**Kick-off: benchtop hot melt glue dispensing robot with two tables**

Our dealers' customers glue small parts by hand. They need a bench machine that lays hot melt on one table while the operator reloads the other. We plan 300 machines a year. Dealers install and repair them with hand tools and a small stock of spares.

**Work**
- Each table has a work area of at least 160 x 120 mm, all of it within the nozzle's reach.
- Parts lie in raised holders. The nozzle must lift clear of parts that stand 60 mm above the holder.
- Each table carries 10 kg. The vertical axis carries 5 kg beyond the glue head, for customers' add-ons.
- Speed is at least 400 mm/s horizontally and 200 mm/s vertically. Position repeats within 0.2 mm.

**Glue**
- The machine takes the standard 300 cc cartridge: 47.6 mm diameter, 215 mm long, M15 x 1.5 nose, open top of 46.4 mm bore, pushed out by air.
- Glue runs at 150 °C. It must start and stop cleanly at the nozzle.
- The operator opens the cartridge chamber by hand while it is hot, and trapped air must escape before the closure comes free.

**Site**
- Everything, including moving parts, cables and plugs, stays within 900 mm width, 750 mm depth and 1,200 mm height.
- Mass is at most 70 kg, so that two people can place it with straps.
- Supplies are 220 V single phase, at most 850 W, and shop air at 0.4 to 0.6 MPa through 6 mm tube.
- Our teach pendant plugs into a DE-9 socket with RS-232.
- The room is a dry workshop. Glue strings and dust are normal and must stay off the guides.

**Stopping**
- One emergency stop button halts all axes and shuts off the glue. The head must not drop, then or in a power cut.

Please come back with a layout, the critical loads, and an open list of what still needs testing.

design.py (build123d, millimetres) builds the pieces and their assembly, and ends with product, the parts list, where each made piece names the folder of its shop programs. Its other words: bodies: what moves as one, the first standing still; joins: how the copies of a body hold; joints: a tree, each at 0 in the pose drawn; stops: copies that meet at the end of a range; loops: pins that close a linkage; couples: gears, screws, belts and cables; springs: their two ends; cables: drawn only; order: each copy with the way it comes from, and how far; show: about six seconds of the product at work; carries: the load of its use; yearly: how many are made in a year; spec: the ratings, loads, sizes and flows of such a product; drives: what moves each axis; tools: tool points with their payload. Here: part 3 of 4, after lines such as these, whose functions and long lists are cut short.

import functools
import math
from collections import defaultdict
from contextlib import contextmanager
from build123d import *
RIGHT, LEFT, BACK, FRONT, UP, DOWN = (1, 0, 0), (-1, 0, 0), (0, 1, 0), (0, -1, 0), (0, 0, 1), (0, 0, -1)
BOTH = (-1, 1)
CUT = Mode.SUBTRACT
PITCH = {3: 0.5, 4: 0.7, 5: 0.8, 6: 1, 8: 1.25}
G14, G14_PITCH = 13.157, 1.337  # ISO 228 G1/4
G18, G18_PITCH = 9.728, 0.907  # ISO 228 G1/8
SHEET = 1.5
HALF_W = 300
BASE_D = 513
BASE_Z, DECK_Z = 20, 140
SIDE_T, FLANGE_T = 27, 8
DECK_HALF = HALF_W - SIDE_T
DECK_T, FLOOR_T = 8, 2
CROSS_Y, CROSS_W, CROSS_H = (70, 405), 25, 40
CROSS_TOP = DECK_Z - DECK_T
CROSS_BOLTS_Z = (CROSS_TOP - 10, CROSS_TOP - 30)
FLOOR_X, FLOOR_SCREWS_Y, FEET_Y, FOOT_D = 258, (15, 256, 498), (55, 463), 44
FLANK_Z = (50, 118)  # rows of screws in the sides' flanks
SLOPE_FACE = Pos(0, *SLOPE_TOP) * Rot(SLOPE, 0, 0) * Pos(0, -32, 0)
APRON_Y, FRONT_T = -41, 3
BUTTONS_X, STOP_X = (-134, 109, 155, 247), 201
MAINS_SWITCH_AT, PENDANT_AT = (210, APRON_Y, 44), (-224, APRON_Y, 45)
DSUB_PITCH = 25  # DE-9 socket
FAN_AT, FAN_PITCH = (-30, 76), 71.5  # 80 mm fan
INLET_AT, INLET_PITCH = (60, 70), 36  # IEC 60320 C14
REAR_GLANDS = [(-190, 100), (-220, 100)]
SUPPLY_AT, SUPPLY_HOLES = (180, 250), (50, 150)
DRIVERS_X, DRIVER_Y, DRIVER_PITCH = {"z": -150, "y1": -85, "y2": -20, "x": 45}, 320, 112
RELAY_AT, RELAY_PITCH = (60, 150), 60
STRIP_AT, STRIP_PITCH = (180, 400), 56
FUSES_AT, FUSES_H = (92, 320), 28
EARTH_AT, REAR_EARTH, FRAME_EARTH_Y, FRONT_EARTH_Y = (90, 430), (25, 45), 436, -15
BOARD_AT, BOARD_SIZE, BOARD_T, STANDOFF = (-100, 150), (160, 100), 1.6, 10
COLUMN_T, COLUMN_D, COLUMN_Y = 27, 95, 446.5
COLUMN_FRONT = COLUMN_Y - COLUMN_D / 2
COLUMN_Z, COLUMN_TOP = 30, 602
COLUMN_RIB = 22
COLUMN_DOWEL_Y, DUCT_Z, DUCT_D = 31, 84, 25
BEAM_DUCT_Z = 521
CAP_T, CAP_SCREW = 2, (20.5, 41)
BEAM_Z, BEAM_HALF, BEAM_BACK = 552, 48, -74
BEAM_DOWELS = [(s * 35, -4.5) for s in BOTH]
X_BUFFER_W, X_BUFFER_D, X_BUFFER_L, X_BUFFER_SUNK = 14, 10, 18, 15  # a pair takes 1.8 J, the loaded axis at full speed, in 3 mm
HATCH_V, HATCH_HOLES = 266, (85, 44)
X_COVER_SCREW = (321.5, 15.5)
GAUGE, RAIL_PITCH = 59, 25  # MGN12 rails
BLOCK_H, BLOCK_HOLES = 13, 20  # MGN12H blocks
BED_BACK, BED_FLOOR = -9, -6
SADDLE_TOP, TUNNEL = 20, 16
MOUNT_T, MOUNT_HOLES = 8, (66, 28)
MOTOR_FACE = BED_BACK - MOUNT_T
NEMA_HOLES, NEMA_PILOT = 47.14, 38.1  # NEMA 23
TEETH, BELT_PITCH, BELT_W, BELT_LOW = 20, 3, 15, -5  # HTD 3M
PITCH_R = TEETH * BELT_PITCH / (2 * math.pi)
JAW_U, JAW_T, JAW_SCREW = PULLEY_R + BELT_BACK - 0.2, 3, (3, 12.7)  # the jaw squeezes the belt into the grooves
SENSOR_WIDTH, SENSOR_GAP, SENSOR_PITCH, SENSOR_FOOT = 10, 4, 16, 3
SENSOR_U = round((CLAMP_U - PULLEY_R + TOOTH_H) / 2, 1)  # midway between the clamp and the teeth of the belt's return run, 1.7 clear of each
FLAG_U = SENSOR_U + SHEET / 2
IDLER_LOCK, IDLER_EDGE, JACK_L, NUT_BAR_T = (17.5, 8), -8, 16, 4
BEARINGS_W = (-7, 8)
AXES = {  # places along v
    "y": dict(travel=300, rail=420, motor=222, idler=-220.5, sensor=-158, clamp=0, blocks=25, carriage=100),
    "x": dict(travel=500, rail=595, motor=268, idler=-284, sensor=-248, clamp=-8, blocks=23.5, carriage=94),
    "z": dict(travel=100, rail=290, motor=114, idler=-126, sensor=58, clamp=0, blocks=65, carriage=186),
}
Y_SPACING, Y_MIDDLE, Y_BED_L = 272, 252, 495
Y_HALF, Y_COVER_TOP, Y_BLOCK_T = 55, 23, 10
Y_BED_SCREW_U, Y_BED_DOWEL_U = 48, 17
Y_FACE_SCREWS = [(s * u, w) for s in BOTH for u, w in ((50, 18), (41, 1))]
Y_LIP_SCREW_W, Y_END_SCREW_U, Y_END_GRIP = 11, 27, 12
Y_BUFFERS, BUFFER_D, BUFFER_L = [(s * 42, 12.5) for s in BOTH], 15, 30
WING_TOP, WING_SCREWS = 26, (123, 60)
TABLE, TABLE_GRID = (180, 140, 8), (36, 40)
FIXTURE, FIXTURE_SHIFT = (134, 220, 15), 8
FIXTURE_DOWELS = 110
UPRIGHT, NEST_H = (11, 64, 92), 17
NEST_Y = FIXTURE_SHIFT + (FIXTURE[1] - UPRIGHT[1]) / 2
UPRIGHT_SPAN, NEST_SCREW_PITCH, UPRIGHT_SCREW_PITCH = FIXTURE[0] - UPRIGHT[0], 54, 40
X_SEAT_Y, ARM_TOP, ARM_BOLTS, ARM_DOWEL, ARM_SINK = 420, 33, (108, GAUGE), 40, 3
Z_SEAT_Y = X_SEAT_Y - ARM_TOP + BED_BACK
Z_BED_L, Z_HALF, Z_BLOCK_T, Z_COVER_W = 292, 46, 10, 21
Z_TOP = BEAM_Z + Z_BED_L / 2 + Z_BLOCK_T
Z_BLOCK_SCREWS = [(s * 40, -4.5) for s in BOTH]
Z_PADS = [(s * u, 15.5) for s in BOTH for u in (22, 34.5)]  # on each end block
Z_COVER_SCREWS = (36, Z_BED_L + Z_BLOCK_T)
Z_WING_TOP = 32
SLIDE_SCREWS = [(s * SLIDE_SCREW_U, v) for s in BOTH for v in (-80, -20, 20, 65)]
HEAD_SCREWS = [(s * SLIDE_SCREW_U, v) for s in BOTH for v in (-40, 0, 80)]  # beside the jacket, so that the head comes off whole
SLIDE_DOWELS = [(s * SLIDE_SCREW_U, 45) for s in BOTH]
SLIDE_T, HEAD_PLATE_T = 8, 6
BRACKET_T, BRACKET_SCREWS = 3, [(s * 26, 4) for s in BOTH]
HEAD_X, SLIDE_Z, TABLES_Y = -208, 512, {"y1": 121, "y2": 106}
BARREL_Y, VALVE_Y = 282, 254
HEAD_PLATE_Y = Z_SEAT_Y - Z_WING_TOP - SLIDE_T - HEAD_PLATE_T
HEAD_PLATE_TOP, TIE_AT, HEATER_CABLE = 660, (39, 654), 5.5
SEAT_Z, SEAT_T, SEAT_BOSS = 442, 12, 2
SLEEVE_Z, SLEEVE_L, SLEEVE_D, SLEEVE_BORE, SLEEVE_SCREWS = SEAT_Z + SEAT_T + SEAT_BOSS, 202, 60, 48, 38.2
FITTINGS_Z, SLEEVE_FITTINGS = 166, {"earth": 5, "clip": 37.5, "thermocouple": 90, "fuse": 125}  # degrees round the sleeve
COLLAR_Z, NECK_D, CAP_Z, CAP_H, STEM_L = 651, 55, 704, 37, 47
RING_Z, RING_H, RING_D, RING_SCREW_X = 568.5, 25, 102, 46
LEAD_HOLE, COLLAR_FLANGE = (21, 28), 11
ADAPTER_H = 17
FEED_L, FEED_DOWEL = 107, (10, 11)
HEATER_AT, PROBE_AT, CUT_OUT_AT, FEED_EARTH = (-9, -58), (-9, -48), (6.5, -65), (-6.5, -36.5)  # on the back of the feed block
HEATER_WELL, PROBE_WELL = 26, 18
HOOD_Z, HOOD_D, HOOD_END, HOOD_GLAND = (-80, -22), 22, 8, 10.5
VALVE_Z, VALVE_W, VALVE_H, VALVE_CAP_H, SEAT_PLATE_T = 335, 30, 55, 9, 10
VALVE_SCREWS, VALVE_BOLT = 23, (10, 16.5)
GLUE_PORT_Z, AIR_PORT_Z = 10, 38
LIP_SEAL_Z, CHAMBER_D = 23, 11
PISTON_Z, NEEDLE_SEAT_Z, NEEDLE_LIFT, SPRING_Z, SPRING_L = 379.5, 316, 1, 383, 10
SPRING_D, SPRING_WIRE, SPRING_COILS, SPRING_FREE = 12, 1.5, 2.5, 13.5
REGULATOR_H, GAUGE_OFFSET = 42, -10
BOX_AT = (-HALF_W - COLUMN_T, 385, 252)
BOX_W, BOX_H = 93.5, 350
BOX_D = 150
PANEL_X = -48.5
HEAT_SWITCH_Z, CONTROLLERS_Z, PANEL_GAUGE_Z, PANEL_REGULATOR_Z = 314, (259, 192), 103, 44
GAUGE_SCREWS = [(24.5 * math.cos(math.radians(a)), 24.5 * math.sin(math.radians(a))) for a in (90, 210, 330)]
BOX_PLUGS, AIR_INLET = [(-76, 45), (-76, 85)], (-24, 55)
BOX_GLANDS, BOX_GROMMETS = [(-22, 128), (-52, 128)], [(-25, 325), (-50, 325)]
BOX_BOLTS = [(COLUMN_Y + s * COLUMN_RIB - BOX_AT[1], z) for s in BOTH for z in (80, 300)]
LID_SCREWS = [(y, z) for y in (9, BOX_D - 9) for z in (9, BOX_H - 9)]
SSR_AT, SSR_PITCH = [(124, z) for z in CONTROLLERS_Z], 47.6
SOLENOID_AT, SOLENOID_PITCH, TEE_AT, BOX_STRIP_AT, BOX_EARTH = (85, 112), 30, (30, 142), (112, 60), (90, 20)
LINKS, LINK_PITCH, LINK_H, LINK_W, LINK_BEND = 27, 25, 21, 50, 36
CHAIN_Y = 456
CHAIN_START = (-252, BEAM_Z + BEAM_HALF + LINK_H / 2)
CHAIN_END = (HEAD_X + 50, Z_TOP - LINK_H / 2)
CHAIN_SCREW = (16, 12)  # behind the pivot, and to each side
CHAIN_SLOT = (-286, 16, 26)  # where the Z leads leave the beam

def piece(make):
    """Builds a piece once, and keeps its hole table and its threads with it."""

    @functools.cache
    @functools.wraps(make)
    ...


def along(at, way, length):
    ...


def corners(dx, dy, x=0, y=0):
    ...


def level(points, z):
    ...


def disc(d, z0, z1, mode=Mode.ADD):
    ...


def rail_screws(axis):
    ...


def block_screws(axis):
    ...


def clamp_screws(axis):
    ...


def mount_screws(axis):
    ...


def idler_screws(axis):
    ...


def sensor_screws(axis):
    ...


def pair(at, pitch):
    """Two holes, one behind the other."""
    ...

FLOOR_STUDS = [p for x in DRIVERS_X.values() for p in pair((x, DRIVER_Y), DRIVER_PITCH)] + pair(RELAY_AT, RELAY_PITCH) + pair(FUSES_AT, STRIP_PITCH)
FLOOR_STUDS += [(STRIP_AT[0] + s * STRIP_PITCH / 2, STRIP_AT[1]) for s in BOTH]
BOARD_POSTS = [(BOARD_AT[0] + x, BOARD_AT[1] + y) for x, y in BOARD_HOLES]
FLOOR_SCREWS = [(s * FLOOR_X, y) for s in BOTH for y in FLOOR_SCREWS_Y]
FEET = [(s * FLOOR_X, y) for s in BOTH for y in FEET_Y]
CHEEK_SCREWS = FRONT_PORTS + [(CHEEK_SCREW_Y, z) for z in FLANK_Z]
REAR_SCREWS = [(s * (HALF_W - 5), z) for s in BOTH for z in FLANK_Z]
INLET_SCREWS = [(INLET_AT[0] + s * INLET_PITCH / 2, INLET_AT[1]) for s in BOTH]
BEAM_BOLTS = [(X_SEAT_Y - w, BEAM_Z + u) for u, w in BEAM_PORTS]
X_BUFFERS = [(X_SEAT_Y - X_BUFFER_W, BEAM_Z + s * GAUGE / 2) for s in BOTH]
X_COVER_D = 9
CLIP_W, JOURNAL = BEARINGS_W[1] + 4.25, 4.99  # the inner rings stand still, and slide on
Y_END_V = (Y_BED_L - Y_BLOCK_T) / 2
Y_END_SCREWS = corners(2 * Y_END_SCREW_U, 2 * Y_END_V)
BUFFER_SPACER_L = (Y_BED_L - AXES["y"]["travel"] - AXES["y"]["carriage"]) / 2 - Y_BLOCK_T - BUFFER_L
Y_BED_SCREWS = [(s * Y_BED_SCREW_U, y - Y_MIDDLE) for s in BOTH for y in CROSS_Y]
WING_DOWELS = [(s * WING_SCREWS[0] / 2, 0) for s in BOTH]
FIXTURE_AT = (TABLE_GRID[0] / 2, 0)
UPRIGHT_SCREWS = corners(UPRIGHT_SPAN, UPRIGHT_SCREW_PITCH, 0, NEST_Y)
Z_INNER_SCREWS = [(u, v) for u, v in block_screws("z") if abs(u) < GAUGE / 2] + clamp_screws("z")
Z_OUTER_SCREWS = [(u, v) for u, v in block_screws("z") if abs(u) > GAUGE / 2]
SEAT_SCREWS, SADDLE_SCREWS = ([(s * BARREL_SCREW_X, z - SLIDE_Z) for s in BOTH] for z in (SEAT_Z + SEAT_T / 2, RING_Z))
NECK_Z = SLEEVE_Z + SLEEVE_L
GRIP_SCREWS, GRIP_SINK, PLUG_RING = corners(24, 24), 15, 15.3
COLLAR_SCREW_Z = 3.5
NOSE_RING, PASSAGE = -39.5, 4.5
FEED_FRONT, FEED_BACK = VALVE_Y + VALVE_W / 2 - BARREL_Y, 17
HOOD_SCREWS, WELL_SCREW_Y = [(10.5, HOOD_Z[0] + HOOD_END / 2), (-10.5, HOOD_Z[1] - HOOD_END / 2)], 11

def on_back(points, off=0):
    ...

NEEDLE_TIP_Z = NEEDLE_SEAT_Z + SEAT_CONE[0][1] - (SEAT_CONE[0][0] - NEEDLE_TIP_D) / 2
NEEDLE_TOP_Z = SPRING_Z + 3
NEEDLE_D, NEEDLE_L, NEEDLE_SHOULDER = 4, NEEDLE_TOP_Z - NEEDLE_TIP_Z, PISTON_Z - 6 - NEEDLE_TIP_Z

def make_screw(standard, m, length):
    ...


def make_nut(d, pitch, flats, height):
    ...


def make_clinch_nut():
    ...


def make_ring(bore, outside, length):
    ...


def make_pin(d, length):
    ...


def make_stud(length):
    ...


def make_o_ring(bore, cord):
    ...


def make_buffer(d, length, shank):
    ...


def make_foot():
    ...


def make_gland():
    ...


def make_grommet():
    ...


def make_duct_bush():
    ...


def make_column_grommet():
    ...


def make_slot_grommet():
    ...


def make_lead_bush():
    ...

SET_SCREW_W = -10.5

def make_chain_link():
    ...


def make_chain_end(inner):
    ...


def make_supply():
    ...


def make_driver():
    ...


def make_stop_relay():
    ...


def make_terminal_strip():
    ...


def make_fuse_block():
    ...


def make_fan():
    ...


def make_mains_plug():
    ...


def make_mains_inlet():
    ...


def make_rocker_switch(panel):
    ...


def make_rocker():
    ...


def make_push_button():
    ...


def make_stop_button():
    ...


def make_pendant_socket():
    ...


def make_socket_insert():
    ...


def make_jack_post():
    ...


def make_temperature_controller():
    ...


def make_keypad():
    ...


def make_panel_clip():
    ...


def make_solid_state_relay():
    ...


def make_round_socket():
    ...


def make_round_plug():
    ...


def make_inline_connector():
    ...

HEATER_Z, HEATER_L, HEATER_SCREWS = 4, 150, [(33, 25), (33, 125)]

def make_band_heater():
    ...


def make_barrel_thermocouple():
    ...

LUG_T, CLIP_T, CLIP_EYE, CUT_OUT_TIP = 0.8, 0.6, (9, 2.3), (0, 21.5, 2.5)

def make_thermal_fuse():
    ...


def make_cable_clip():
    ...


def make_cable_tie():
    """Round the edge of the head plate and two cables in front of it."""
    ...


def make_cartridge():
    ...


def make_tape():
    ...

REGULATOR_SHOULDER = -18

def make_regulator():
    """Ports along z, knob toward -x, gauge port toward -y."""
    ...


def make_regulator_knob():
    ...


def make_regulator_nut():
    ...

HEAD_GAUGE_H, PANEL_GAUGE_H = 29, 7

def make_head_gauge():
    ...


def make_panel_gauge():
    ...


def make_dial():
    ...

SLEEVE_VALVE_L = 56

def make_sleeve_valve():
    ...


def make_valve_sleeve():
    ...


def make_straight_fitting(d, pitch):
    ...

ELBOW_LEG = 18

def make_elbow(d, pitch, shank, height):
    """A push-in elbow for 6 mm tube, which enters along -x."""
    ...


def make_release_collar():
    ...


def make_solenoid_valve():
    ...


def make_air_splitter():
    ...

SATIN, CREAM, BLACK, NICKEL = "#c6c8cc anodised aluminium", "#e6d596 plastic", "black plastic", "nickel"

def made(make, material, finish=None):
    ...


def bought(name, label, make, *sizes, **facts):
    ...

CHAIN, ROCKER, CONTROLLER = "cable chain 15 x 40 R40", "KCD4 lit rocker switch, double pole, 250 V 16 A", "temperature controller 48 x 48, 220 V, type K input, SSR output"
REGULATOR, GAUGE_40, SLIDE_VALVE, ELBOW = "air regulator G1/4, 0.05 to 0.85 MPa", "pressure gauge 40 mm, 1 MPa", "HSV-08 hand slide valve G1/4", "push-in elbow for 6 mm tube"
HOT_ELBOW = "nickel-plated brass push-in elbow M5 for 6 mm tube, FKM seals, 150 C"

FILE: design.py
bought("X buffer", "steel-faced polyurethane buffer 10 x 18, 90 Shore A, with M4 x 6 stud", make_buffer, X_BUFFER_D, X_BUFFER_L, 6, finish="black rubber", grams=4)
bought("Foot", "rubber machine foot 44 x 20 with M8 stud", make_foot, finish="black rubber", grams=55)
bought("Chain link", CHAIN, make_chain_link, finish=BLACK, material="PA6", grams=11)
bought("Chain fixed end", CHAIN, make_chain_end, True, finish=BLACK, material="PA6", grams=7)
bought("Chain moving end", CHAIN, make_chain_end, False, finish=BLACK, material="PA6", grams=7)
bought("Supply", "enclosed power supply 220 V to 24 V 14.6 A 350 W", make_supply, finish="aluminium", grams=760)
bought("Driver", "DM542 stepper driver with alarm output, 20 to 50 V, 4.2 A", make_driver, finish="black paint", grams=280)
bought("Stop relay", "flange relay, 24 V coil, two poles 25 A", make_stop_relay, finish=BLACK, grams=90)
bought("Terminal strip", "covered terminal strip, 4 poles, 250 V 15 A", make_terminal_strip, finish=BLACK, grams=35)
bought("Fuse block", "covered two-way terminal block with ATO fuses, 10 A and 2 A, 32 V", make_fuse_block, finish=BLACK, grams=40)
bought("Fan", "fan 80 x 25, 24 V 2 W", make_fan, finish=BLACK, grams=80)
bought("Mains inlet", "IEC C14 inlet with 5 A fuse, 250 V", make_mains_inlet, finish=BLACK, grams=22)
bought("Mains plug", "IEC C13 cord plug with moulded strain relief, 250 V 10 A", make_mains_plug, finish=BLACK, material="PVC", grams=30)
bought("Mains switch", ROCKER, make_rocker_switch, FRONT_T, finish=BLACK, material="PA6", grams=14)
bought("Heater switch", ROCKER, make_rocker_switch, SHEET, finish=BLACK, material="PA6", grams=14)
bought("Rocker", ROCKER, make_rocker, finish="#a5141e plastic", grams=2)
bought("Push button", "metal push button 19 mm, 24 V 2 A", make_push_button, finish="stainless steel", grams=22)
bought("Stop button", "lit emergency stop button 22 mm, 2 NC, 24 V 5 A", make_stop_button, finish="#d81e28 plastic", grams=40)
bought("Pendant socket", "DE-9 socket", make_pendant_socket, finish=NICKEL, grams=6)
bought("Socket insert", "DE-9 socket", make_socket_insert, finish="#1f5a8c plastic", grams=3)
bought("Jack post", "D-sub jack post M3", make_jack_post, finish=NICKEL, grams=1)
bought("Temperature controller", CONTROLLER, make_temperature_controller, finish=BLACK, grams=165)
bought("Keypad", CONTROLLER, make_keypad, finish="#707674 plastic", grams=1)
bought("Panel clip", "panel clip for a 48 x 48 controller", make_panel_clip, finish="white plastic", grams=8)
bought("Solid state relay", "solid state relay 10 A 250 V, with terminal cover", make_solid_state_relay, finish=BLACK, grams=100)
bought("Round socket", "GX16 five-pin panel socket, 250 V 5 A", make_round_socket, finish=NICKEL, grams=10)
bought("Round plug", "GX16 five-pin plug, 250 V 5 A", make_round_plug, finish=NICKEL, grams=16)
bought("Inline connector", "GX16 five-pin inline plug and socket, 250 V 5 A", make_inline_connector, finish=NICKEL, grams=32)
bought("Band heater", "mica band heater 60 x 150, 220 V 400 W", make_band_heater, finish="stainless steel", grams=260)
bought("Barrel thermocouple", "type K thermocouple, M4 screw", make_barrel_thermocouple, finish="stainless steel", grams=2)
bought("Valve heater", "cartridge heater 6 x 30, 220 V 100 W", make_pin, 6, 30, finish="stainless steel", grams=6)
bought("Thermal fuse", "thermal fuse 192 C, 250 V 10 A, insulated in a ceramic case for an M4 screw", make_thermal_fuse, finish="white ceramic", material="ceramic", grams=3)
bought("Cable clip", "stainless cable clamp, P-clip 5.5, M4", make_cable_clip, finish="stainless steel", grams=1)
bought("Heater gland", "brass cable gland M12 x 1.5 with silicone seal, 200 C", make_gland, finish=NICKEL, grams=14)
bought("Cable tie", "cable tie 2.5 x 100", make_cable_tie, finish="white plastic", material="PA6", grams=0.3)
bought("Valve thermocouple", "type K thermocouple 3 x 20", make_pin, 3, 20, finish="stainless steel", grams=1)
bought("Cartridge", "hot melt glue cartridge 300 cc", make_cartridge, finish="aluminium", grams=360)
bought("Tape", "masking tape, 28 wide", make_tape, finish="white plastic", grams=1)
bought("Regulator", REGULATOR, make_regulator, finish="#3c3e40 paint", grams=150)
bought("Regulator knob", REGULATOR, make_regulator_knob, finish=BLACK, grams=10)
bought("Regulator nut", "panel ring M26 x 1.5", make_regulator_nut, finish="#b41e3c plastic", grams=4)
bought("Head gauge", GAUGE_40, make_head_gauge, finish="black paint", grams=55)
bought("Panel gauge", GAUGE_40, make_panel_gauge, finish="black paint", grams=80)
bought("Dial", GAUGE_40, make_dial, finish="white paint", grams=2)
bought("Sleeve valve", SLIDE_VALVE, make_sleeve_valve, finish=NICKEL, grams=70)
bought("Valve sleeve", SLIDE_VALVE, make_valve_sleeve, finish="#0a8cc8 paint", grams=25)
bought("Brass fitting", "straight fitting G1/4 for 6 mm tube", make_straight_fitting, G14, G14_PITCH, finish="brass", grams=20)
ELBOWS = {"Valve elbow": (5, PITCH[5], 4, 17), "Inlet elbow": (12, 1.5, 12, 26), "Regulator elbow": (G14, G14_PITCH, 7, 13), "Gauge elbow": (G18, G18_PITCH, 7, 13)}
for name, sizes in ELBOWS.items():  # the inlet elbow is a bulkhead type, without its inner collar
    label, finish, grams = (HOT_ELBOW, NICKEL, 22) if name == "Valve elbow" else (ELBOW, BLACK, 12)
    bought(name, label, make_elbow, *sizes, finish=finish, grams=grams)
bought("Valve collar", HOT_ELBOW, make_release_collar, finish=NICKEL, grams=4)
bought("Release collar", ELBOW, make_release_collar, finish="#1e32c8 plastic", grams=0.4)
bought("Solenoid valve", "3/2 solenoid air valve, 24 V 3 W, 6 mm push-in ports", make_solenoid_valve, finish="aluminium", grams=110)
bought("Air splitter", "push-in Y connector for 6 mm tube", make_air_splitter, finish=BLACK, grams=10)
bought("Lip seal", "PTFE spring-energised rod seal 4 x 9 x 4", make_ring, NEEDLE_D, 9.09, 4, finish="white plastic", material="PTFE", grams=0.5)
bought("Gland", "GLAND M12", make_gland)
bought("Grommet", "rubber grommet 6 x 10", make_grommet, finish="black rubber", material="rubber", grams=0.5)
bought("Duct bush", "rubber sleeve grommet 21 x 25", make_duct_bush, finish="black rubber", material="rubber", grams=5)
bought("Column grommet", "rubber grommet 22 x 25", make_column_grommet, finish="black rubber", material="rubber", grams=1)
bought("Slot grommet", "rubber slot grommet 16 x 26", make_slot_grommet, finish="black rubber", material="rubber", grams=1)
bought("Lead bush", "silicone grommet 5.5 x 8", make_lead_bush, finish="black rubber", material="silicone", grams=0.5)
bought("Standoff", f"STANDOFF M3x{STANDOFF}", make_ring, 3, 4.2, STANDOFF)
bought("Clinch nut", "CLINCH M3", make_clinch_nut)
bought("Earth lug", "ring terminal M4", make_ring, 4.3, 9, LUG_T, finish="brass", grams=0.3)
bought("Nut M3", "ISO4032 M3", make_nut, 3, PITCH[3], 5.5, 2.4)
bought("Nut M4", "ISO4032 M4", make_nut, 4, PITCH[4], 7, 3.2)
bought("Nut M6", "ISO4032 M6", make_nut, 6, PITCH[6], 10, 5.2)
bought("Nut M12", "ISO4035 M12x1.5", make_nut, 12, 1.5, 18, 6)
for d in (16, 19, 22):
    bought(f"Panel nut M{d}", f"panel nut M{d} x 1", make_nut, d, 1, d + 3, 3, finish=NICKEL, grams=3)


@piece
def make_valve_spring():
    """54 N shut and 69 N open, against 8 N of glue and 16 N of seal drag (under 40 N if run dry); air at 0.4 MPa lifts with 105 N."""
    with BuildPart() as part:
        disc(SPRING_D, 0, SPRING_L)
        disc(SPRING_D - 2 * SPRING_WIRE, 0, SPRING_L, CUT)
    return part.part


made(make_valve_spring, "stainless steel 304")

SCREW_KINDS = {"Cap": "ISO4762", "Button": "ISO7380", "Countersunk": "ISO10642", "Set": "ISO4026", "Hexagon": "ISO4017"}


def screw(kind, m, length):
    return bought(f"{kind} screw M{m}x{length}", f"{SCREW_KINDS[kind]} M{m}x{length}", make_screw, SCREW_KINDS[kind], m, length, finish="stainless steel")


def dowel(d, length):
    return bought(f"Dowel {d}x{length}", f"ISO2338 {d}x{length}", make_pin, d, length)


def stud(length):
    return bought(f"Stud M4x{length}", f"STUD M4x{length}", make_stud, length)


def o_ring(bore, cord):
    return bought(f"O-ring {bore}x{cord}", f"ORING {bore}x{cord}", make_o_ring, bore, cord, material="rubber FKM")


# ---------------------------------------------------------------- places, in the order of assembly

PLACES, BODIES = defaultdict(list), defaultdict(list, frame=[])
ORDER, JOINS, JOINTS, STOPS, COUPLES, DRIVES = [], [], [], [], [], []
_steps = [ORDER]


def facing(at, out):
    """A place whose z points along out."""
    return Plane(at, x_dir=BACK if out[0] else RIGHT, z_dir=out).location


def point(frame, *at):
    return [round(c, 3) for c in (frame * Pos(*at)).position]


def way_of(frame, way):
    return [round(c, 5) for c in (frame * Pos(*way)).position - frame.position]


def copy_of(name, at, body="frame"):
    PLACES[name].append(at)
    BODIES[body].append(f"{name}-{len(PLACES[name])}")
    return BODIES[body][-1]


def step(copies, way=None, travel=60, **how):
    _steps[-1].append({"put": list(copies), **({"from": list(way), "travel": travel} if way else {}), **how})


def fit(name, at, way=None, travel=60, body="frame", **how):
    """One copy, or several that don't touch, in one step."""
    copies = [copy_of(name, a, body) for a in (at if isinstance(at, list) else [at])]
    step(copies, way, travel, **how)
    return copies if isinstance(at, list) else copies[0]


def unit(parts, way, travel=60, body="frame"):
    """The parts of one bought unit, in one step."""
    copies = [copy_of(name, at, body) for name, at in parts]
    step(copies, way, travel)
    return copies[0]


def screws(kind, m, length, frame, points, out, body="frame"):
    """Screws and nuts of the drives, the carriages and the plunger go in with thread locker."""
    return fit(screw(kind, m, length), [frame * facing(p, out) for p in points], way_of(frame, out), length + 25, body)


def join(copies, other, how):
    JOINS.extend([c, other, how] for c in (copies if isinstance(copies, list) else [copies]))


@contextmanager
def group(name, way=None, travel=60, **how):
    """What is built aside, and then goes in as one."""
    _steps.append([])
    yield
    steps = _steps.pop()
    _steps[-1].append({"group": name, "steps": steps})
    step(["@" + name], way, travel, **how)


WORLD = Location()
FRAMES = {
    "y1": Pos(-Y_SPACING / 2, Y_MIDDLE, DECK_Z - BED_BACK),
    "y2": Pos(Y_SPACING / 2, Y_MIDDLE, DECK_Z - BED_BACK),
    "x": Plane((0, X_SEAT_Y, BEAM_Z), x_dir=DOWN, z_dir=FRONT).location,
    "z": facing((HEAD_X, Z_SEAT_Y, BEAM_Z), FRONT),
}
AT = {"y1": TABLES_Y["y1"] - Y_MIDDLE, "y2": TABLES_Y["y2"] - Y_MIDDLE, "x": HEAD_X, "z": SLIDE_Z - BEAM_Z}
FIXED = {"y1": "frame", "y2": "frame", "x": "frame", "z": "x carriage"}
MOVING = {"y1": "left table", "y2": "right table", "x": "x carriage", "z": "head"}
RIDING = {joint: FRAMES[joint] * Pos(0, AT[joint], 0) for joint in FRAMES}
RANGES = {joint: [s * AXES[joint[0]]["travel"] / 2 - AT[joint] for s in BOTH] for joint in FRAMES}

def fit_drive(joint):
    """Motor, idler, sensor, belt, belt clamp and guides, on a bed."""
    axis, frame, body, moving = joint[0], FRAMES[joint], FIXED[joint], MOVING[joint]
    sizes, up, down = AXES[axis], way_of(frame, UP), way_of(frame, DOWN)
    motor, idler = frame * Pos(0, sizes["motor"], 0), frame * Pos(0, sizes["idler"], 0)
    spins, idles = f"{joint} rotor", f"{joint} idler"
    face = motor * Pos(0, 0, MOTOR_FACE)
    with group(f"{joint} motor unit", down, 80):
        case = copy_of("Brake motor" if axis == "z" else "Motor", face * Rot(0, 0, {"y1": 0, "y2": 180, "x": -90, "z": 180}[joint]), body)
        rotor = copy_of("Brake motor rotor" if axis == "z" else "Rotor", face, spins)
        step([case, rotor])
        pulley = fit("Pulley", motor, up, 30, spins)
        screws("Set", 4, 5, motor, [(8.5, 0, SET_SCREW_W)], RIGHT, spins)
        fit("Motor plate", face, up, 40, body)
        screws("Cap", 4, 12, face, level(corners(NEMA_HOLES, NEMA_HOLES), -5), DOWN, body)
    screws("Cap", 4, 16, frame, level(mount_screws(axis), MOTOR_FACE), DOWN, body)

    with group(f"{joint} idler unit", down, 100):
        holder = fit("Idler block", idler * Pos(0, 0, MOTOR_FACE), body=body)
        screws("Hexagon", 3, JACK_L, frame, [(u, v - 2 - JACK_L, MOTOR_FACE + MOUNT_T / 2) for u, v in idler_screws(axis)], FRONT, body)
        pin = fit("Idler pin", idler, up, 20, body)
        with group(f"{joint} idler wheel", up, 30):
            wheel = fit("Idler", idler, body=idles)
            for w, way in zip(BEARINGS_W, (down, up)):
                if way == up:
                    fit("Bearing spacer", idler * Pos(0, 0, BEARINGS_W[0] + 4), up, 20, body)
                rings = [copy_of("Bearing inner ring", idler * Pos(0, 0, w), body), copy_of("Bearing outer ring", idler * Pos(0, 0, w), idles)]
                step(rings, way, 15)
                join(rings[1], wheel, "press")
        join(fit("E-clip", idler * Pos(0, 0, CLIP_W), way_of(frame, LEFT), 20, body), pin, "snap")
        join(pin, holder, "press")
    fit("Nut bar", idler * Pos(0, IDLER_LOCK[1], MOTOR_FACE - NUT_BAR_T), down, 80, body)
    screws("Cap", 4, 16, frame, level(idler_screws(axis), BED_FLOOR), UP, body)

    fit("Home sensor", frame * Pos(SENSOR_U, sizes["sensor"], BED_FLOOR), up, 40, body)
    screws("Button", 3, 6, frame, level(sensor_screws(axis), BED_FLOOR + SENSOR_FOOT), UP, body)
    belt = fit(f"{axis.upper()} belt", frame, body=body, in_place="wound")  # an endless belt, laid over both pulleys with the idler slid in; its clamp is closed round it
    fit(f"{axis.upper()} rail", [frame * Pos(s * GAUGE / 2, 0, 0) for s in BOTH], up, 40, body)
    screws("Cap", 3, 10, frame, level(rail_screws(axis), 3.5), UP, body)
    run_on = sizes["rail"] / 2 + AT[joint] + sizes["carriage"] / 2 + 50
    fit("Rail block", [RIDING[joint] * Pos(u, v, 0) for u, v in corners(GAUGE, 2 * sizes["blocks"])], way_of(frame, FRONT), run_on, moving)

    clamp = RIDING[joint] * Pos(0, sizes["clamp"], 0)
    with group(f"{joint} belt clamp", up, 40):
        grip = fit("Belt clamp", clamp, body=moving)
        fit("Home flag", clamp * facing((FLAG_U - SHEET, 0, 0), RIGHT), way_of(frame, LEFT), 10, moving)
        screws("Button", 3, 6, clamp, [(FLAG_U - SHEET, s * JAW_SCREW[0], JAW_SCREW[1]) for s in BOTH], LEFT, moving)
        fit("Belt jaw", clamp * facing((JAW_U, 0, 0), RIGHT), way_of(frame, RIGHT), 10, moving)
        screws("Button", 3, 8, clamp, [(JAW_U + JAW_T, s * JAW_SCREW[0], JAW_SCREW[1]) for s in BOTH], RIGHT, moving)

    JOINTS.append({"name": joint, "type": "slide", "on": body, "moves": moving, "at": point(RIDING[joint], GAUGE / 2, 0, 6), "axis": way_of(frame, BACK), "range": RANGES[joint]})
    for name, at in ((spins, motor), (idles, idler)):
        JOINTS.append({"name": name, "type": "hinge", "on": body, "moves": name, "at": point(at, 0, 0, 0), "axis": up})
    COUPLES.append({"follows": spins, "drive": joint, "ratio": 360 / (TEETH * BELT_PITCH), "between": [pulley, grip], "belt": belt})
    COUPLES.append({"follows": idles, "drive": spins, "between": [wheel, pulley], "belt": belt})
    force = (2000 if axis == "z" else 1260) / PITCH_R  # holding torque over the pulley's radius
    running = 0.65 if axis == "z" else 0.5  # what is left of it on 24 V, at 250 and 500 rpm
    DRIVES.append({"joint": joint, "by": [case, rotor], "rated": int(running * force), "peak": int(force), "speed": 250 if axis == "z" else 500, "brake": axis == "z"})


def stops(joint, carriage, buffers):
    STOPS.extend({"joint": joint, "at": end, "between": [carriage, buffer]} for end, buffer in zip(RANGES[joint], buffers))


def fit_earth(at, sheet, thickness=SHEET):
    """A pressed-in stud with its lug and nut; at is on the sheet's far face."""
    up = way_of(at, UP)
    join(fit(stud(10), at, way_of(at, DOWN), 15), sheet, "press")
    fit("Earth lug", at * Pos(0, 0, thickness), up, 15)
    fit("Nut M4", at * Pos(0, 0, thickness + LUG_T), up, 15)


def fit_glands(places, aside):
    fit("Gland", places, way_of(places[0], UP), 20)
    fit("Nut M12", [at * Pos(0, 0, -SHEET - 6) for at in places], path=[along((0, 0, 0), way_of(places[0], DOWN), 10), aside])


def fit_base():
    fit("Left side", Pos(-HALF_W, 0, BASE_Z))
    for y in CROSS_Y:
        with group(f"cross member {y}", RIGHT):
            member = fit("Cross member", Pos(0, y, CROSS_TOP))
            join(fit(dowel(4, 20), [Pos(s * Y_SPACING / 2 + Y_BED_DOWEL_U, y, CROSS_TOP - 8.5) for s in BOTH], UP, 20), member, "press")
    screws("Cap", 6, 16, WORLD, [(-DECK_HALF - 5, y, z) for y in CROSS_Y for z in CROSS_BOLTS_Z], LEFT)
    fit("Right side", Pos(HALF_W, 0, BASE_Z), RIGHT)
    screws("Cap", 6, 16, WORLD, [(DECK_HALF + 5, y, z) for y in CROSS_Y for z in CROSS_BOLTS_Z], RIGHT)
    for s, side in zip(BOTH, ("Left side-1", "Right side-1")):
        join(fit("Duct bush", facing((s * DECK_HALF, COLUMN_Y, DUCT_Z), (-s, 0, 0)), (-s, 0, 0), 40), side, "press")
    fit("Foot", [Pos(x, y, BASE_Z) for x, y in FEET], DOWN, 20)

    under = BASE_Z - FLOOR_T
    with group("floor with electrics", DOWN, 100):
        floor = fit("Floor", Pos(0, 0, under))
        join(fit("Standoff", [Pos(x, y, under) for x, y in BOARD_POSTS], DOWN, 15), floor, "press")
        join(fit(stud(10), [Pos(x, y, under) for x, y in FLOOR_STUDS], DOWN, 15), floor, "press")
        fit_earth(Pos(*EARTH_AT, under), floor, FLOOR_T)
        fit("Supply", Pos(*SUPPLY_AT, BASE_Z), UP)
        screws("Button", 4, 6, WORLD, level(corners(*SUPPLY_HOLES, *SUPPLY_AT), under), DOWN)
        fit("Driver", [Pos(x, DRIVER_Y, BASE_Z) for x in DRIVERS_X.values()], UP)
        fit("Stop relay", Pos(*RELAY_AT, BASE_Z), UP)
        fit("Fuse block", Pos(*FUSES_AT, BASE_Z), UP)
        fit("Terminal strip", Pos(*STRIP_AT, BASE_Z) * Rot(0, 0, 90), UP)
        fit("Nut M4", [Pos(x, y, BASE_Z + 3) for x, y in FLOOR_STUDS], UP, 90)
        fit("Controller board", Pos(*BOARD_AT, under + STANDOFF), UP)
        screws("Button", 3, 6, WORLD, level(BOARD_POSTS, under + STANDOFF + BOARD_T), UP)
    screws("Button", 4, 8, WORLD, level(FLOOR_SCREWS, under), DOWN)
    earth = Pos(FLOOR_X, FRAME_EARTH_Y, BASE_Z + FLANGE_T)
    fit("Earth lug", earth, UP, 15)
    screws("Button", 4, 8, earth, [(0, 0, LUG_T)], UP)

    fit("Deck", Pos(0, 0, CROSS_TOP), UP)
    screws("Countersunk", 4, 16, WORLD, [(s * Y_SPACING / 2, y, DECK_Z) for s in BOTH for y in CROSS_Y], UP)


def fit_front_panel():
    with group("front panel", FRONT):
        panel, out = fit("Front panel", WORLD), way_of(SLOPE_FACE, UP)
        fit_earth(Pos(FLOOR_X, FRONT_EARTH_Y, BASE_Z), panel, FRONT_T)
        for name, d, row in (("Push button", 19, BUTTONS_X), ("Stop button", 22, [STOP_X])):
            fit(name, [SLOPE_FACE * Pos(x, 0, 0) for x in row], out, 45)
            fit(f"Panel nut M{d}", [SLOPE_FACE * Pos(x, 0, -FRONT_T - 3) for x in row], way_of(SLOPE_FACE, DOWN), 60)
        at = facing(MAINS_SWITCH_AT, FRONT)
        join(unit([("Mains switch", at), ("Rocker", at)], FRONT), panel, "snap")
        at = facing(PENDANT_AT, FRONT)
        unit([(name, at * Pos(0, 0, -FRONT_T)) for name in ("Pendant socket", "Socket insert")], BACK)
        fit("Jack post", [at * Pos(s * DSUB_PITCH / 2, 0, 0) for s in BOTH], FRONT, 25)
    for s in BOTH:
        fit("Front cheek", facing((s * (HALF_W + SHEET / 2) - SHEET / 2, 0, 0), RIGHT), (s, 0, 0))
        screws("Button", 4, 10, WORLD, [(s * (HALF_W + SHEET), y, z) for y, z in CHEEK_SCREWS], (s, 0, 0))


def fit_rear_panel():
    outside = BASE_D + SHEET
    inlet = facing((INLET_AT[0], outside, INLET_AT[1]), BACK) * Rot(0, 0, 180)
    with group("rear panel", BACK):
        fit_earth(facing((REAR_EARTH[0], outside, REAR_EARTH[1]), FRONT), fit("Rear panel", Pos(0, BASE_D, 0)))
        fit("Fan", facing((FAN_AT[0], BASE_D, FAN_AT[1]), FRONT), FRONT)
        screws("Button", 4, 10, WORLD, [(x, outside, z) for x, z in corners(FAN_PITCH, FAN_PITCH, *FAN_AT)], BACK)
        socket = fit("Mains inlet", inlet, BACK)
        screws("Button", 3, 8, WORLD, [(x, outside + 3, z) for x, z in INLET_SCREWS], BACK)
        fit("Nut M3", [facing((x, BASE_D, z), FRONT) for x, z in INLET_SCREWS], FRONT, 30)
        fit_glands([facing((x, outside, z), BACK) for x, z in REAR_GLANDS], (0, -30, 0))
    screws("Button", 4, 10, WORLD, [(x, outside, z) for x, z in REAR_SCREWS], BACK)
    join(fit("Mains plug", inlet, BACK, 30), socket, "press")  # its contact springs hold it


def fit_y_axis(joint):
    frame, riding, body = FRAMES[joint], RIDING[joint], MOVING[joint]
    ends = [frame * Rot(0, 0, turn) * facing((0, -Y_END_V, 0), FRONT) for turn in (0, 180)]
    with group(f"{joint} module", UP, 100):
        fit("Y bed", frame)
        fit_drive(joint)
        buffers = []
        for k, end in enumerate(ends):
            with group(f"{joint} end {k}", UP):
                fit("Y end block", end)
                seats = [end * facing(at, DOWN) for at in level(Y_BUFFERS, -Y_BLOCK_T / 2)]
                fit("Buffer spacer", seats, way_of(end, DOWN), 15)
                buffers.append(fit("Buffer", [at * Pos(0, 0, BUFFER_SPACER_L) for at in seats], way_of(end, DOWN), 20)[0])
        screws("Cap", 4, 20, frame, level(Y_END_SCREWS, Y_END_GRIP), UP)
    screws("Button", 5, 20, frame, level(Y_BED_SCREWS, BED_FLOOR), UP)
    with group(f"{joint} carriage", UP):
        carriage = fit("Y carriage", riding, body=body)
        join(fit(dowel(4, 12), [riding * Pos(*at, WING_TOP - 8) for at in WING_DOWELS], UP, 15, body), carriage, "press")
    stops(joint, carriage, buffers)
    screws("Countersunk", 3, 10, riding, level(block_screws("y") + clamp_screws("y"), SADDLE_TOP), UP, body)
    fit("Y cover", frame, UP)
    for s, end in zip(BOTH, ends):
        screws("Button", 3, 6, frame, [(s * Y_HALF, t * Y_END_V, Y_LIP_SCREW_W) for t in BOTH], (s, 0, 0))
        fit("Y end plate", end * Pos(0, 0, Y_BLOCK_T / 2), UP)
        screws("Button", 3, 8, end, level(Y_FACE_SCREWS, Y_BLOCK_T / 2 + SHEET), UP)

    table = riding * Pos(0, 0, WING_TOP)
    inward = 1 if joint == "y1" else -1
    base = table * Pos(inward * FIXTURE_AT[0], 0, TABLE[2])
    with group(f"{joint} table", UP):
        top = fit("Table", table * Rot(0, 0, 90 - 90 * inward), body=body)
        join(fit(dowel(4, 12), [base * Pos(*at, -7) for at in pair((0, 0), FIXTURE_DOWELS)], UP, 15, body), top, "press")
    screws("Cap", 5, 12, table, level(corners(*WING_SCREWS), TABLE[2] - 5.2), UP, body)
    nest = base * Pos(0, NEST_Y, FIXTURE[2] + UPRIGHT[2])
    with group(f"{joint} fixture", UP):
        plate = fit("Fixture base", base, body=body)
        fit("Fixture upright", [base * Pos(s * UPRIGHT_SPAN / 2, NEST_Y, FIXTURE[2]) for s in BOTH], UP, body=body)
        screws("Cap", 4, 20, base, level(UPRIGHT_SCREWS, 6), DOWN, body)
        fit("Nest", nest, UP, body=body)
        screws("Cap", 3, 25, nest, level(corners(UPRIGHT_SPAN, NEST_SCREW_PITCH), NEST_H - 3.5), UP, body)
        join(fit("Tape", base * Pos(0, FIXTURE_SHIFT - FIXTURE[1] / 2 + 20, FIXTURE[2]), UP, body=body), plate, "glue")
    screws("Cap", 4, 16, base, level(corners(*TABLE_GRID), FIXTURE[2] - 6), UP, body)


def fit_column(side):
    name, out, inward = "Left" if side < 0 else "Right", (side, 0, 0), (-side, 0, 0)
    pins = fit(dowel(6, 10), [facing((side * (HALF_W - 5), COLUMN_Y + s * COLUMN_DOWEL_Y, DUCT_Z), out) for s in BOTH], out, 15)
    join(pins, f"{name} side-1", "press")
    with group(f"{name.lower()} column", out):
        post = fit(f"{name} column", Pos(side * HALF_W, COLUMN_Y, COLUMN_Z))
        join(fit("Column grommet", facing((side * (HALF_W + 1), COLUMN_Y, BEAM_DUCT_Z), inward), inward, 10), post, "snap")
        buffers = fit("X buffer", [facing((side * (HALF_W + X_BUFFER_SUNK), y, z), inward) for y, z in X_BUFFERS], inward, 30)
    screws("Button", 6, 40, WORLD, [(side * (HALF_W + COLUMN_T), COLUMN_Y + s * COLUMN_RIB, z) for s in BOTH for z in FLANK_Z], out)
    return buffers[0]


def bolt_beam(side):
    screws("Cap", 5, 16, WORLD, [(side * (HALF_W + 5), y, z) for y, z in BEAM_BOLTS], (side, 0, 0))
    cap = Pos(side * HALF_W, COLUMN_Y, COLUMN_TOP) * Rot(0, 0, 90 - 90 * side)
    fit("Column cap", cap, UP)
    screws("Button", 4, 10, cap, [(CAP_SCREW[0], s * CAP_SCREW[1], CAP_T) for s in BOTH], UP)


def fit_bridge():
    """The beam goes onto the left column by its dowels, and the right column onto beam and base."""
    frame, riding, body = FRAMES["x"], RIDING["x"], MOVING["x"]
    buffers = [fit_column(-1)]
    with group("x module", path=[(15, 0, 0), (0, 0, 120)]):
        beam = fit("Beam", frame)
        for s in BOTH:
            join(fit(dowel(4, 12), [frame * facing((u, s * (HALF_W - 7), w), (0, s, 0)) for u, w in BEAM_DOWELS], (s, 0, 0), 15), beam, "press")
        join(fit("Slot grommet", Pos(CHAIN_SLOT[0], CHAIN_Y, BEAM_Z + BEAM_HALF), UP, 10), beam, "snap")
        fit_drive("x")
        fit("Beam hatch", [frame * Pos(0, s * HATCH_V, BEAM_BACK - CAP_T) for s in BOTH], BACK)
        screws("Button", 3, 8, frame, [p for s in BOTH for p in level(corners(*HATCH_HOLES, 0, s * HATCH_V), BEAM_BACK - CAP_T)], DOWN)
    bolt_beam(-1)
    buffers.append(fit_column(1))
    bolt_beam(1)
    carriage = fit("X carriage", riding, FRONT, body=body)
    stops("x", carriage, buffers)
    screws("Countersunk", 3, 10, riding, level(block_screws("x") + clamp_screws("x"), SADDLE_TOP), UP, body)
    join(fit(dowel(4, 12), [riding * Pos(s * ARM_BOLTS[0] / 2, s * ARM_DOWEL, ARM_TOP - 7) for s in BOTH], FRONT, 15, body), carriage, "press")
    cover = frame * Pos(0, 0, X_SEAT_Y - COLUMN_FRONT)
    fit("X cover", cover, FRONT)
    screws("Button", 4, 16, cover, level(corners(2 * X_COVER_SCREW[1], 2 * X_COVER_SCREW[0]), X_COVER_D), UP)


def build_z_module():
    frame, riding, body = FRAMES["z"], RIDING["z"], FIXED["z"]
    fit("Z bed", frame, body=body)
    fit_drive("z")
    with group("z carriage", FRONT):
        carriage = fit("Z carriage", riding, body="head")
        join(fit(dowel(4, 20), [riding * Pos(*at, Z_WING_TOP - 7) for at in SLIDE_DOWELS], FRONT, 15, "head"), carriage, "press")  # they locate slide plate and head
    screws("Countersunk", 3, 10, riding, level(Z_INNER_SCREWS, SADDLE_TOP), UP, "head")
    screws("Cap", 3, 16, riding, level(Z_OUTER_SCREWS, Z_WING_TOP - 6), UP, "head")
    pads = []
    for turn in (0, 180):
        end = frame * Rot(0, 0, turn) * facing((0, -Z_BED_L / 2, 0), FRONT)
        with group(f"z end {turn}", way_of(end, UP), 30):
            holder = fit("Z end block", end, body=body)
            row = fit("Buffer pad", [end * Pos(*at) for at in Z_PADS], way_of(end, DOWN), 10, body)
            join(row, holder, "glue")
            pads.append(row[0])
        screws("Cap", 4, 12, end, level(Z_BLOCK_SCREWS, Z_BLOCK_T - 5), UP, body)
    stops("z", carriage, pads)
    fit("Z cover", frame * Pos(0, 0, Z_COVER_W), UP, 320, body)
    screws("Button", 3, 8, frame, level(corners(*Z_COVER_SCREWS), Z_COVER_W + CAP_T), UP, body)


def fit_z_axis():
    riding = RIDING["z"]
    with group("z module", FRONT, 150):
        build_z_module()
    screws("Cap", 5, 25, RIDING["x"], level(corners(*ARM_BOLTS), BLOCK_H + ARM_SINK), DOWN, FIXED["z"])
    fit("Slide plate", riding * Pos(0, 0, Z_WING_TOP), FRONT, body="head")
    screws("Cap", 4, 10, riding, level(SLIDE_SCREWS, Z_WING_TOP + SLIDE_T - 4.4), UP, "head")


BARREL, VALVE = Pos(HEAD_X, BARREL_Y, 0), Pos(HEAD_X, VALVE_Y, 0)
SEAT, HEAD_PLATE = BARREL * Pos(0, 0, SEAT_Z), RIDING["z"] * Pos(0, 0, Z_WING_TOP + SLIDE_T)
REGULATOR_Z = CAP_Z + CAP_H + STEM_L + REGULATOR_H / 2
AIR_TOP = REGULATOR_Z + REGULATOR_H / 2 + SLEEVE_VALVE_L


def high(z):
    return Pos(0, 0, z)


def fit_elbow(name, at, body="frame", travel=20):
    elbow = unit([(name, at), ("Valve collar" if name == "Valve elbow" else "Release collar", at * facing((ELBOW_LEG, 0, ELBOWS[name][3]), RIGHT))], way_of(at, UP), travel, body)
    join(BODIES[body][-1], elbow, "press")  # the collar comes captive in its elbow


def fit_valve():
    base, half, top = VALVE * high(VALVE_Z), VALVE_W / 2, VALVE_H + VALVE_CAP_H
    housing = fit("Valve body", base, body="head")
    join(fit("Lip seal", base * high(LIP_SEAL_Z), DOWN, 30, "head"), housing, "press")
    fit(o_ring(11.5, 1.5), base * high(0.6), DOWN, 10, "head")
    with group("seat", DOWN, 20):
        plate = fit("Seat plate", base, body="head")
        join(fit("Needle seat", VALVE * high(NEEDLE_SEAT_Z), DOWN, 10, "head"), plate, "press")
    screws("Cap", 3, 16, base, level(corners(VALVE_SCREWS, VALVE_SCREWS), -SEAT_PLATE_T), DOWN, "head")
    fit("Nozzle", VALVE * high(NEEDLE_SEAT_Z), DOWN, 20, "head")
    fit("Nozzle nut", VALVE * high(NEEDLE_SEAT_Z), DOWN, 40, "head")
    with group("plunger", UP, 80):
        fit("Piston", VALVE * high(PISTON_Z), body="needle")
        fit("Needle", VALVE * high(NEEDLE_TIP_Z), DOWN, 15, "needle")
        fit("Nut M3", VALVE * high(SPRING_Z), UP, 10, "needle")
        fit(o_ring(17.3, 1.5), VALVE * high(PISTON_Z + 3), UP, 10, "needle")
        fit(o_ring(6.2, 1), VALVE * high(PISTON_Z - 3.7), DOWN, 65, "needle")
    fit("Valve spring", VALVE * high(SPRING_Z), UP, 20, "head")
    fit("Valve cap", base * high(VALVE_H), UP, 20, "head")
    screws("Cap", 3, 16, base, level(corners(VALVE_SCREWS, VALVE_SCREWS), top), UP, "head")
    with group("stroke screw", UP, 30):
        fit("Stroke screw", VALVE * high(NEEDLE_TOP_Z + NEEDLE_LIFT), body="head")
        fit("Nut M6", base * high(top), DOWN, 25, "head")
    fit_elbow("Valve elbow", base * Plane((-half, 0, AIR_PORT_Z), x_dir=UP, z_dir=LEFT).location, "head")
    fit(o_ring(5, 1.5), base * facing((0, half - 0.6, GLUE_PORT_Z), BACK), BACK, 10, "head")


def fit_lug(name, at, length, thickness=LUG_T):
    """What a screw of its own holds on bare metal of the head."""
    fit(name, at, way_of(at, UP), 15, "head")
    screws("Button", 4, length, at, [(0, 0, thickness)], UP, "head")


def on_sleeve(fitting):
    return BARREL * Rot(0, 0, SLEEVE_FITTINGS[fitting]) * facing((SLEEVE_D / 2, 0, SLEEVE_Z + FITTINGS_Z), RIGHT)


def on_feed_block(at, off=0):
    return SEAT * facing(on_back([at], off)[0], BACK) * Rot(0, 0, 180)


def build_feed_block():
    feed = fit("Feed block", SEAT, body="head")
    join(fit(dowel(3, 10), SEAT * Pos(*FEED_DOWEL, -6), UP, 15, "head"), feed, "press")
    fit("Valve heater", on_feed_block(HEATER_AT, -HEATER_WELL), BACK, 35, "head")
    fit("Valve thermocouple", on_feed_block(PROBE_AT, -PROBE_WELL), BACK, 25, "head")
    screws("Set", 3, 4, SEAT, [(x - r - 4, WELL_SCREW_Y, z) for (x, z), r in ((HEATER_AT, 3), (PROBE_AT, 1.5))], LEFT, "head")
    fit_lug("Thermal fuse", on_feed_block(CUT_OUT_AT), 8)
    fit_lug("Earth lug", on_feed_block(FEED_EARTH), 8)
    fit("Terminal hood", SEAT, BACK, 30, "head")
    screws("Cap", 3, 30, SEAT, on_back(HOOD_SCREWS, HOOD_D), BACK, "head")
    fit("Heater gland", SEAT * facing((0, FEED_BACK + HOOD_GLAND, HOOD_Z[0]), DOWN), DOWN, 40, "head")


def build_head():
    """It is built, wired and tried hot on the bench."""
    ring, sleeve = BARREL * high(RING_Z), BARREL * high(SLEEVE_Z)
    fit("Barrel seat", SEAT, body="head")
    with group("feed block", DOWN, 15):
        build_feed_block()
    with group("adapter", UP, 60):
        fit("Outlet adapter", sleeve, body="head")
        fit(o_ring(7.5, 1.5), sleeve * high(NOSE_RING), DOWN, 10, "head")
        fit(o_ring(9, 2), sleeve * high(4.8), UP, 20, "head")
    with group("heated sleeve", UP, 40):
        tube = fit("Heat sleeve", sleeve, body="head")
        join(fit("Band heater", sleeve * high(HEATER_Z), DOWN, 170, "head"), tube, "clamp")
        screws("Button", 3, 12, sleeve * high(HEATER_Z), [(6, y, z) for y, z in HEATER_SCREWS], RIGHT, "head")
        fit("Barrel thermocouple", on_sleeve("thermocouple"), BACK, 15, "head")
        fit_lug("Thermal fuse", on_sleeve("fuse"), 6)
        fit_lug("Earth lug", on_sleeve("earth"), 6)
        fit_lug("Cable clip", on_sleeve("clip"), 6, CLIP_T)
    screws("Cap", 3, 16, SEAT, level(corners(SLEEVE_SCREWS, SLEEVE_SCREWS), 4), DOWN, "head")
    jacket = fit("Jacket", SEAT * high(SEAT_T), UP, 220, "head")
    collar = fit("Collar", BARREL * high(COLLAR_Z), UP, 30, "head")
    for s in BOTH:
        screws("Set", 4, 10, BARREL, [(s * (SLEEVE_D / 2 + 10), 0, COLLAR_Z + COLLAR_SCREW_Z)], (s, 0, 0), "head")
    join(fit("Lead bush", BARREL * Pos(*LEAD_HOLE, COLLAR_Z + COLLAR_FLANGE), UP, 15, "head"), collar, "press")
    with group("valve", path=[(0, -3, 0), (-80, 0, 0)]):
        fit_valve()
    screws("Cap", 4, 35, VALVE * high(VALVE_Z), [(s * VALVE_BOLT[0], 4.2 - VALVE_W / 2, VALVE_BOLT[1]) for s in BOTH], FRONT, "head")

    fit("Insulating spacer", HEAD_PLATE * Pos(0, SEAT_SCREWS[0][1], HEAD_PLATE_T), BACK, body="head")
    with group("barrel holder", BACK):
        fit("Head plate", HEAD_PLATE, body="head")
        fit("Clamp saddle", ring, FRONT, body="head")
        screws("Countersunk", 5, 14, HEAD_PLATE, level(SADDLE_SCREWS, 0), DOWN, "head")
    screws("Countersunk", 5, 25, HEAD_PLATE, level(SEAT_SCREWS, 0), DOWN, "head")
    join(fit("Clamp ring", ring, FRONT, body="head"), jacket, "clamp")
    screws("Cap", 4, 20, ring, [(s * RING_SCREW_X, -12, 0) for s in BOTH], FRONT, "head")


def fit_head():
    with group("glue head", FRONT, 120):
        build_head()
    screws("Cap", 4, 12, HEAD_PLATE, level(HEAD_SCREWS, HEAD_PLATE_T), UP, "head")
    join(fit("Cable tie", Pos(HEAD_X + TIE_AT[0], HEAD_PLATE_Y, TIE_AT[1]), body="head", in_place="tied"), "Head plate-1", "tie")

    fit("Cartridge", BARREL * high(SLEEVE_Z + ADAPTER_H), UP, 250, "head")
    mouth, regulator = BARREL * high(NECK_Z), BARREL * high(REGULATOR_Z)
    with group("cap with air train", UP):
        fit("Cap nut", mouth, body="head")
        fit("Air stem", BARREL * high(CAP_Z + CAP_H), UP, 50, "head")
        with group("plug", DOWN, 50):
            fit("Cap plug", mouth, body="head")
            fit(o_ring(42, 2.5), mouth * high(PLUG_RING), DOWN, 15, "head")
        fit("Barrel neck", mouth, UP, 150, "head")
        fit("Barrel cap", BARREL * high(CAP_Z), UP, 110, "head")
        screws("Cap", 4, 45, BARREL, level(GRIP_SCREWS, CAP_Z + CAP_H - GRIP_SINK), UP, "head")
        fit("Regulator", regulator, UP, 20, "head")
        fit("Regulator nut", regulator * facing((REGULATOR_SHOULDER, 0, 0), LEFT), LEFT, 40, "head")
        fit("Regulator knob", regulator * facing((REGULATOR_SHOULDER, 0, 0), LEFT), LEFT, 25, "head")
        gauge = regulator * facing((GAUGE_OFFSET, -19, 0), FRONT)
        unit([("Head gauge", gauge), ("Dial", gauge * high(HEAD_GAUGE_H))], FRONT, 20, "head")
        unit([(name, regulator * high(REGULATOR_H / 2)) for name in ("Sleeve valve", "Valve sleeve")], UP, 20, "head")
        fit("Brass fitting", BARREL * high(AIR_TOP), UP, 20, "head")

    JOINTS.append({"name": "needle", "type": "slide", "on": "head", "moves": "needle", "at": point(VALVE, 0, 0, PISTON_Z), "axis": UP, "range": [0, NEEDLE_LIFT], "holds_by": "load"})  # air lifts it, its spring shuts it
    STOPS.append({"joint": "needle", "at": 0, "between": ["Needle-1", "Needle seat-1"]})
    STOPS.append({"joint": "needle", "at": NEEDLE_LIFT, "between": ["Needle-1", "Stroke screw-1"]})


BOX = Pos(*BOX_AT)
BOX_REGULATOR = BOX * Plane((PANEL_X, SHEET - REGULATOR_SHOULDER, PANEL_REGULATOR_Z), x_dir=BACK, z_dir=RIGHT).location


def fit_side_box():
    wall = lambda y, z: BOX * facing((0, y, z), LEFT) * Rot(0, 0, 180)
    panel = lambda z: BOX * facing((PANEL_X, 0, z), FRONT)
    inside = [("Solid state relay", at, SSR_PITCH, 4, 10) for at in SSR_AT]
    inside += [("Solenoid valve", SOLENOID_AT, SOLENOID_PITCH, 18, 25), ("Terminal strip", BOX_STRIP_AT, STRIP_PITCH, 3, 10), ("Air splitter", TEE_AT, 0, 13, 20)]
    with group("side box", LEFT):
        box = fit("Side box", BOX)
        for y, z in LID_SCREWS:
            join(fit("Clinch nut", BOX * facing((SHEET - BOX_W, y, z), RIGHT), path=[(5, 0, 0), (0, BOX_D / 2 - y, 0), (-30, 0, 0)]), box, "press")
        fit_earth(wall(*BOX_EARTH), box)
        for name, at, pitch, flange, length in inside:
            posts = sorted(set(pair(at, pitch)))
            join(fit(stud(length), [wall(*p) for p in posts], RIGHT, 30), box, "press")
            fit(name, wall(*at) * high(SHEET), path=[(-35, 0, 0), (0, -20 * (at[0] > 100), 0), (-80, 0, 0)])
            fit("Nut M4", [wall(*p) * high(SHEET + flange) for p in posts], LEFT, 100)
    screws("Button", 5, 12, BOX, [(-SHEET, y, z) for y, z in BOX_BOLTS], LEFT)

    fit_glands([BOX * facing((x, y, 0), DOWN) for x, y in BOX_GLANDS], (-110, -20, 0))
    join(fit("Grommet", [BOX * facing((x, BOX_D, z), BACK) for x, z in BOX_GROMMETS], BACK, 10), box, "snap")
    with group("panel regulator", path=[(0, 45, 0), (-100, 0, 0)]):
        fit("Regulator", BOX_REGULATOR)
        for turn in (0, 180):
            fit_elbow("Regulator elbow", BOX_REGULATOR * Rot(turn, 0, 0) * high(REGULATOR_H / 2))
        fit_elbow("Gauge elbow", BOX_REGULATOR * facing((GAUGE_OFFSET, -19, 0), FRONT))
    fit("Regulator nut", panel(PANEL_REGULATOR_Z), FRONT, 40)
    fit("Regulator knob", panel(PANEL_REGULATOR_Z) * high(-SHEET), FRONT, 25)
    unit([("Panel gauge", panel(PANEL_GAUGE_Z)), ("Dial", panel(PANEL_GAUGE_Z) * high(PANEL_GAUGE_H))], FRONT)
    screws("Button", 3, 8, panel(PANEL_GAUGE_Z), level(GAUGE_SCREWS, 2), UP)
    fit("Nut M3", [panel(PANEL_GAUGE_Z) * facing(at, DOWN) for at in level(GAUGE_SCREWS, -SHEET)], BACK, 45)
    for z in CONTROLLERS_Z:
        controller = unit([("Temperature controller", panel(z)), ("Keypad", panel(z))], FRONT, 100)
        join(fit("Panel clip", panel(z) * high(-SHEET), path=[(0, 85, 0), (-100, 0, 0)]), controller, "clamp")
    join(unit([("Heater switch", panel(HEAT_SWITCH_Z)), ("Rocker", panel(HEAT_SWITCH_Z))], FRONT), box, "snap")
    inlet = BOX * Pos(*AIR_INLET, BOX_H) * Rot(0, 0, -90)
    fit_elbow("Inlet elbow", inlet)
    fit("Nut M12", inlet * high(-SHEET - 6), DOWN, 15)
    sockets = [BOX * Pos(x, y, BOX_H) for x, y in BOX_PLUGS]
    fit("Round socket", sockets, UP, 20)
    fit("Panel nut M16", [at * high(-SHEET - 3) for at in sockets], DOWN, 15)
    fit("Round plug", sockets, UP, 20)
    lid = BOX * facing((-BOX_W - SHEET, 0, 0), RIGHT)
    with group("box lid", LEFT):
        fit_earth(lid * Pos(*BOX_EARTH), fit("Box lid", lid))
    screws("Button", 3, 6, lid, level(LID_SCREWS, 0), DOWN)

def chain_lie(shift):
    """The heading of each link, and its pivots, with the X carriage shifted: the chain lies flat, rolls round, and runs straight back."""
    def ramp(k):  # at the far right it rides up onto the column cap
        return 6 * (CHAIN_START[0] + (k + 3) * LINK_PITCH > HALF_W)

    def lay(start, back):
        headings = [min(max((k + 1 - start) * LINK_BEND, ramp(k)), back) for k in range(LINKS)]
        pivots = [CHAIN_START]
        for h in map(math.radians, headings):
            pivots.append((pivots[-1][0] + LINK_PITCH * math.cos(h), pivots[-1][1] + LINK_PITCH * math.sin(h)))
        return headings + [180], pivots

    start, back = LINKS / 2, 180
    for _ in range(400):
        x, z = lay(start, back)[1][-1]
        start += (CHAIN_END[0] + shift - x) / (4 * LINK_PITCH)
        back += (z - CHAIN_END[1]) / 8
    return lay(start, back)


def chain_bends(shift):
    headings = chain_lie(shift)[0]
    return [b - a for a, b in zip([0] + headings, headings)]


LINK_BODIES = [f"link {k + 1}" for k in range(LINKS)] + ["chain end"]
LINK_PLACES = [Pos(x, CHAIN_Y, z) * Rot(0, -heading, 0) for heading, (x, z) in zip(*chain_lie(0))]


def fit_chain():
    start, end = Pos(CHAIN_START[0], CHAIN_Y, CHAIN_START[1]), Pos(CHAIN_END[0], CHAIN_Y, CHAIN_END[1]) * Rot(180, 0, 0)
    feet = [(-CHAIN_SCREW[0], s * CHAIN_SCREW[1], 3 - LINK_H / 2) for s in BOTH]
    bracket = Pos(HEAD_X, Z_SEAT_Y, Z_TOP)
    with group("cable chain", path=[(0, 0, 0.5), (0, 200, 0)]):
        fit("Chain fixed end", start)
        for at, body in zip(LINK_PLACES[:LINKS], LINK_BODIES):  # the cheeks spring open and snap over the pins
            fit("Chain link", at, body=body, in_place="opened")
        fit("Chain moving end", end, body=LINK_BODIES[-1], in_place="opened")
        fit("Chain bracket", bracket, UP, 20, "x carriage")
        screws("Countersunk", 3, 6, end, feet, UP, "x carriage")
    screws("Button", 4, 10, bracket, [(u, -w, BRACKET_T) for u, w in BRACKET_SCREWS], UP, "x carriage")
    screws("Countersunk", 3, 8, start, feet, UP)
    for before, body, at, bend in zip(["frame"] + LINK_BODIES, LINK_BODIES, LINK_PLACES, chain_bends(0)):
        JOINTS.append({"name": body, "type": "hinge", "on": before, "moves": body, "at": point(at, 0, 0, 0), "axis": FRONT, "range": [round(-bend, 2), round(LINK_BEND - bend, 2)], "limp": True})


fit_base()
fit_y_axis("y1")
fit_y_axis("y2")
fit_bridge()
fit_z_axis()
fit_head()
fit_side_box()
fit_chain()
fit_front_panel()  # both ends of the base stay open until every lead is plugged in
fit_rear_panel()
INLINE = [Plane((-134, 335, 679), z_dir=(0.28, 0, -0.96)).location, Plane((-117, 320, 549), z_dir=(0.05, 0, -1)).location]
CONNECTORS = ["barrel connector", "valve connector"]
for body, at in zip(CONNECTORS, INLINE):
    fit("Inline connector", at, RIGHT, body=body)
    JOINTS.append({"name": body, "type": "hinge", "on": "head", "moves": body, "at": point(at, 0, 0, 0), "axis": FRONT, "range": [-5, 5], "slack": True})


# ---------------------------------------------------------------- cables and air tubes

CABLES = []
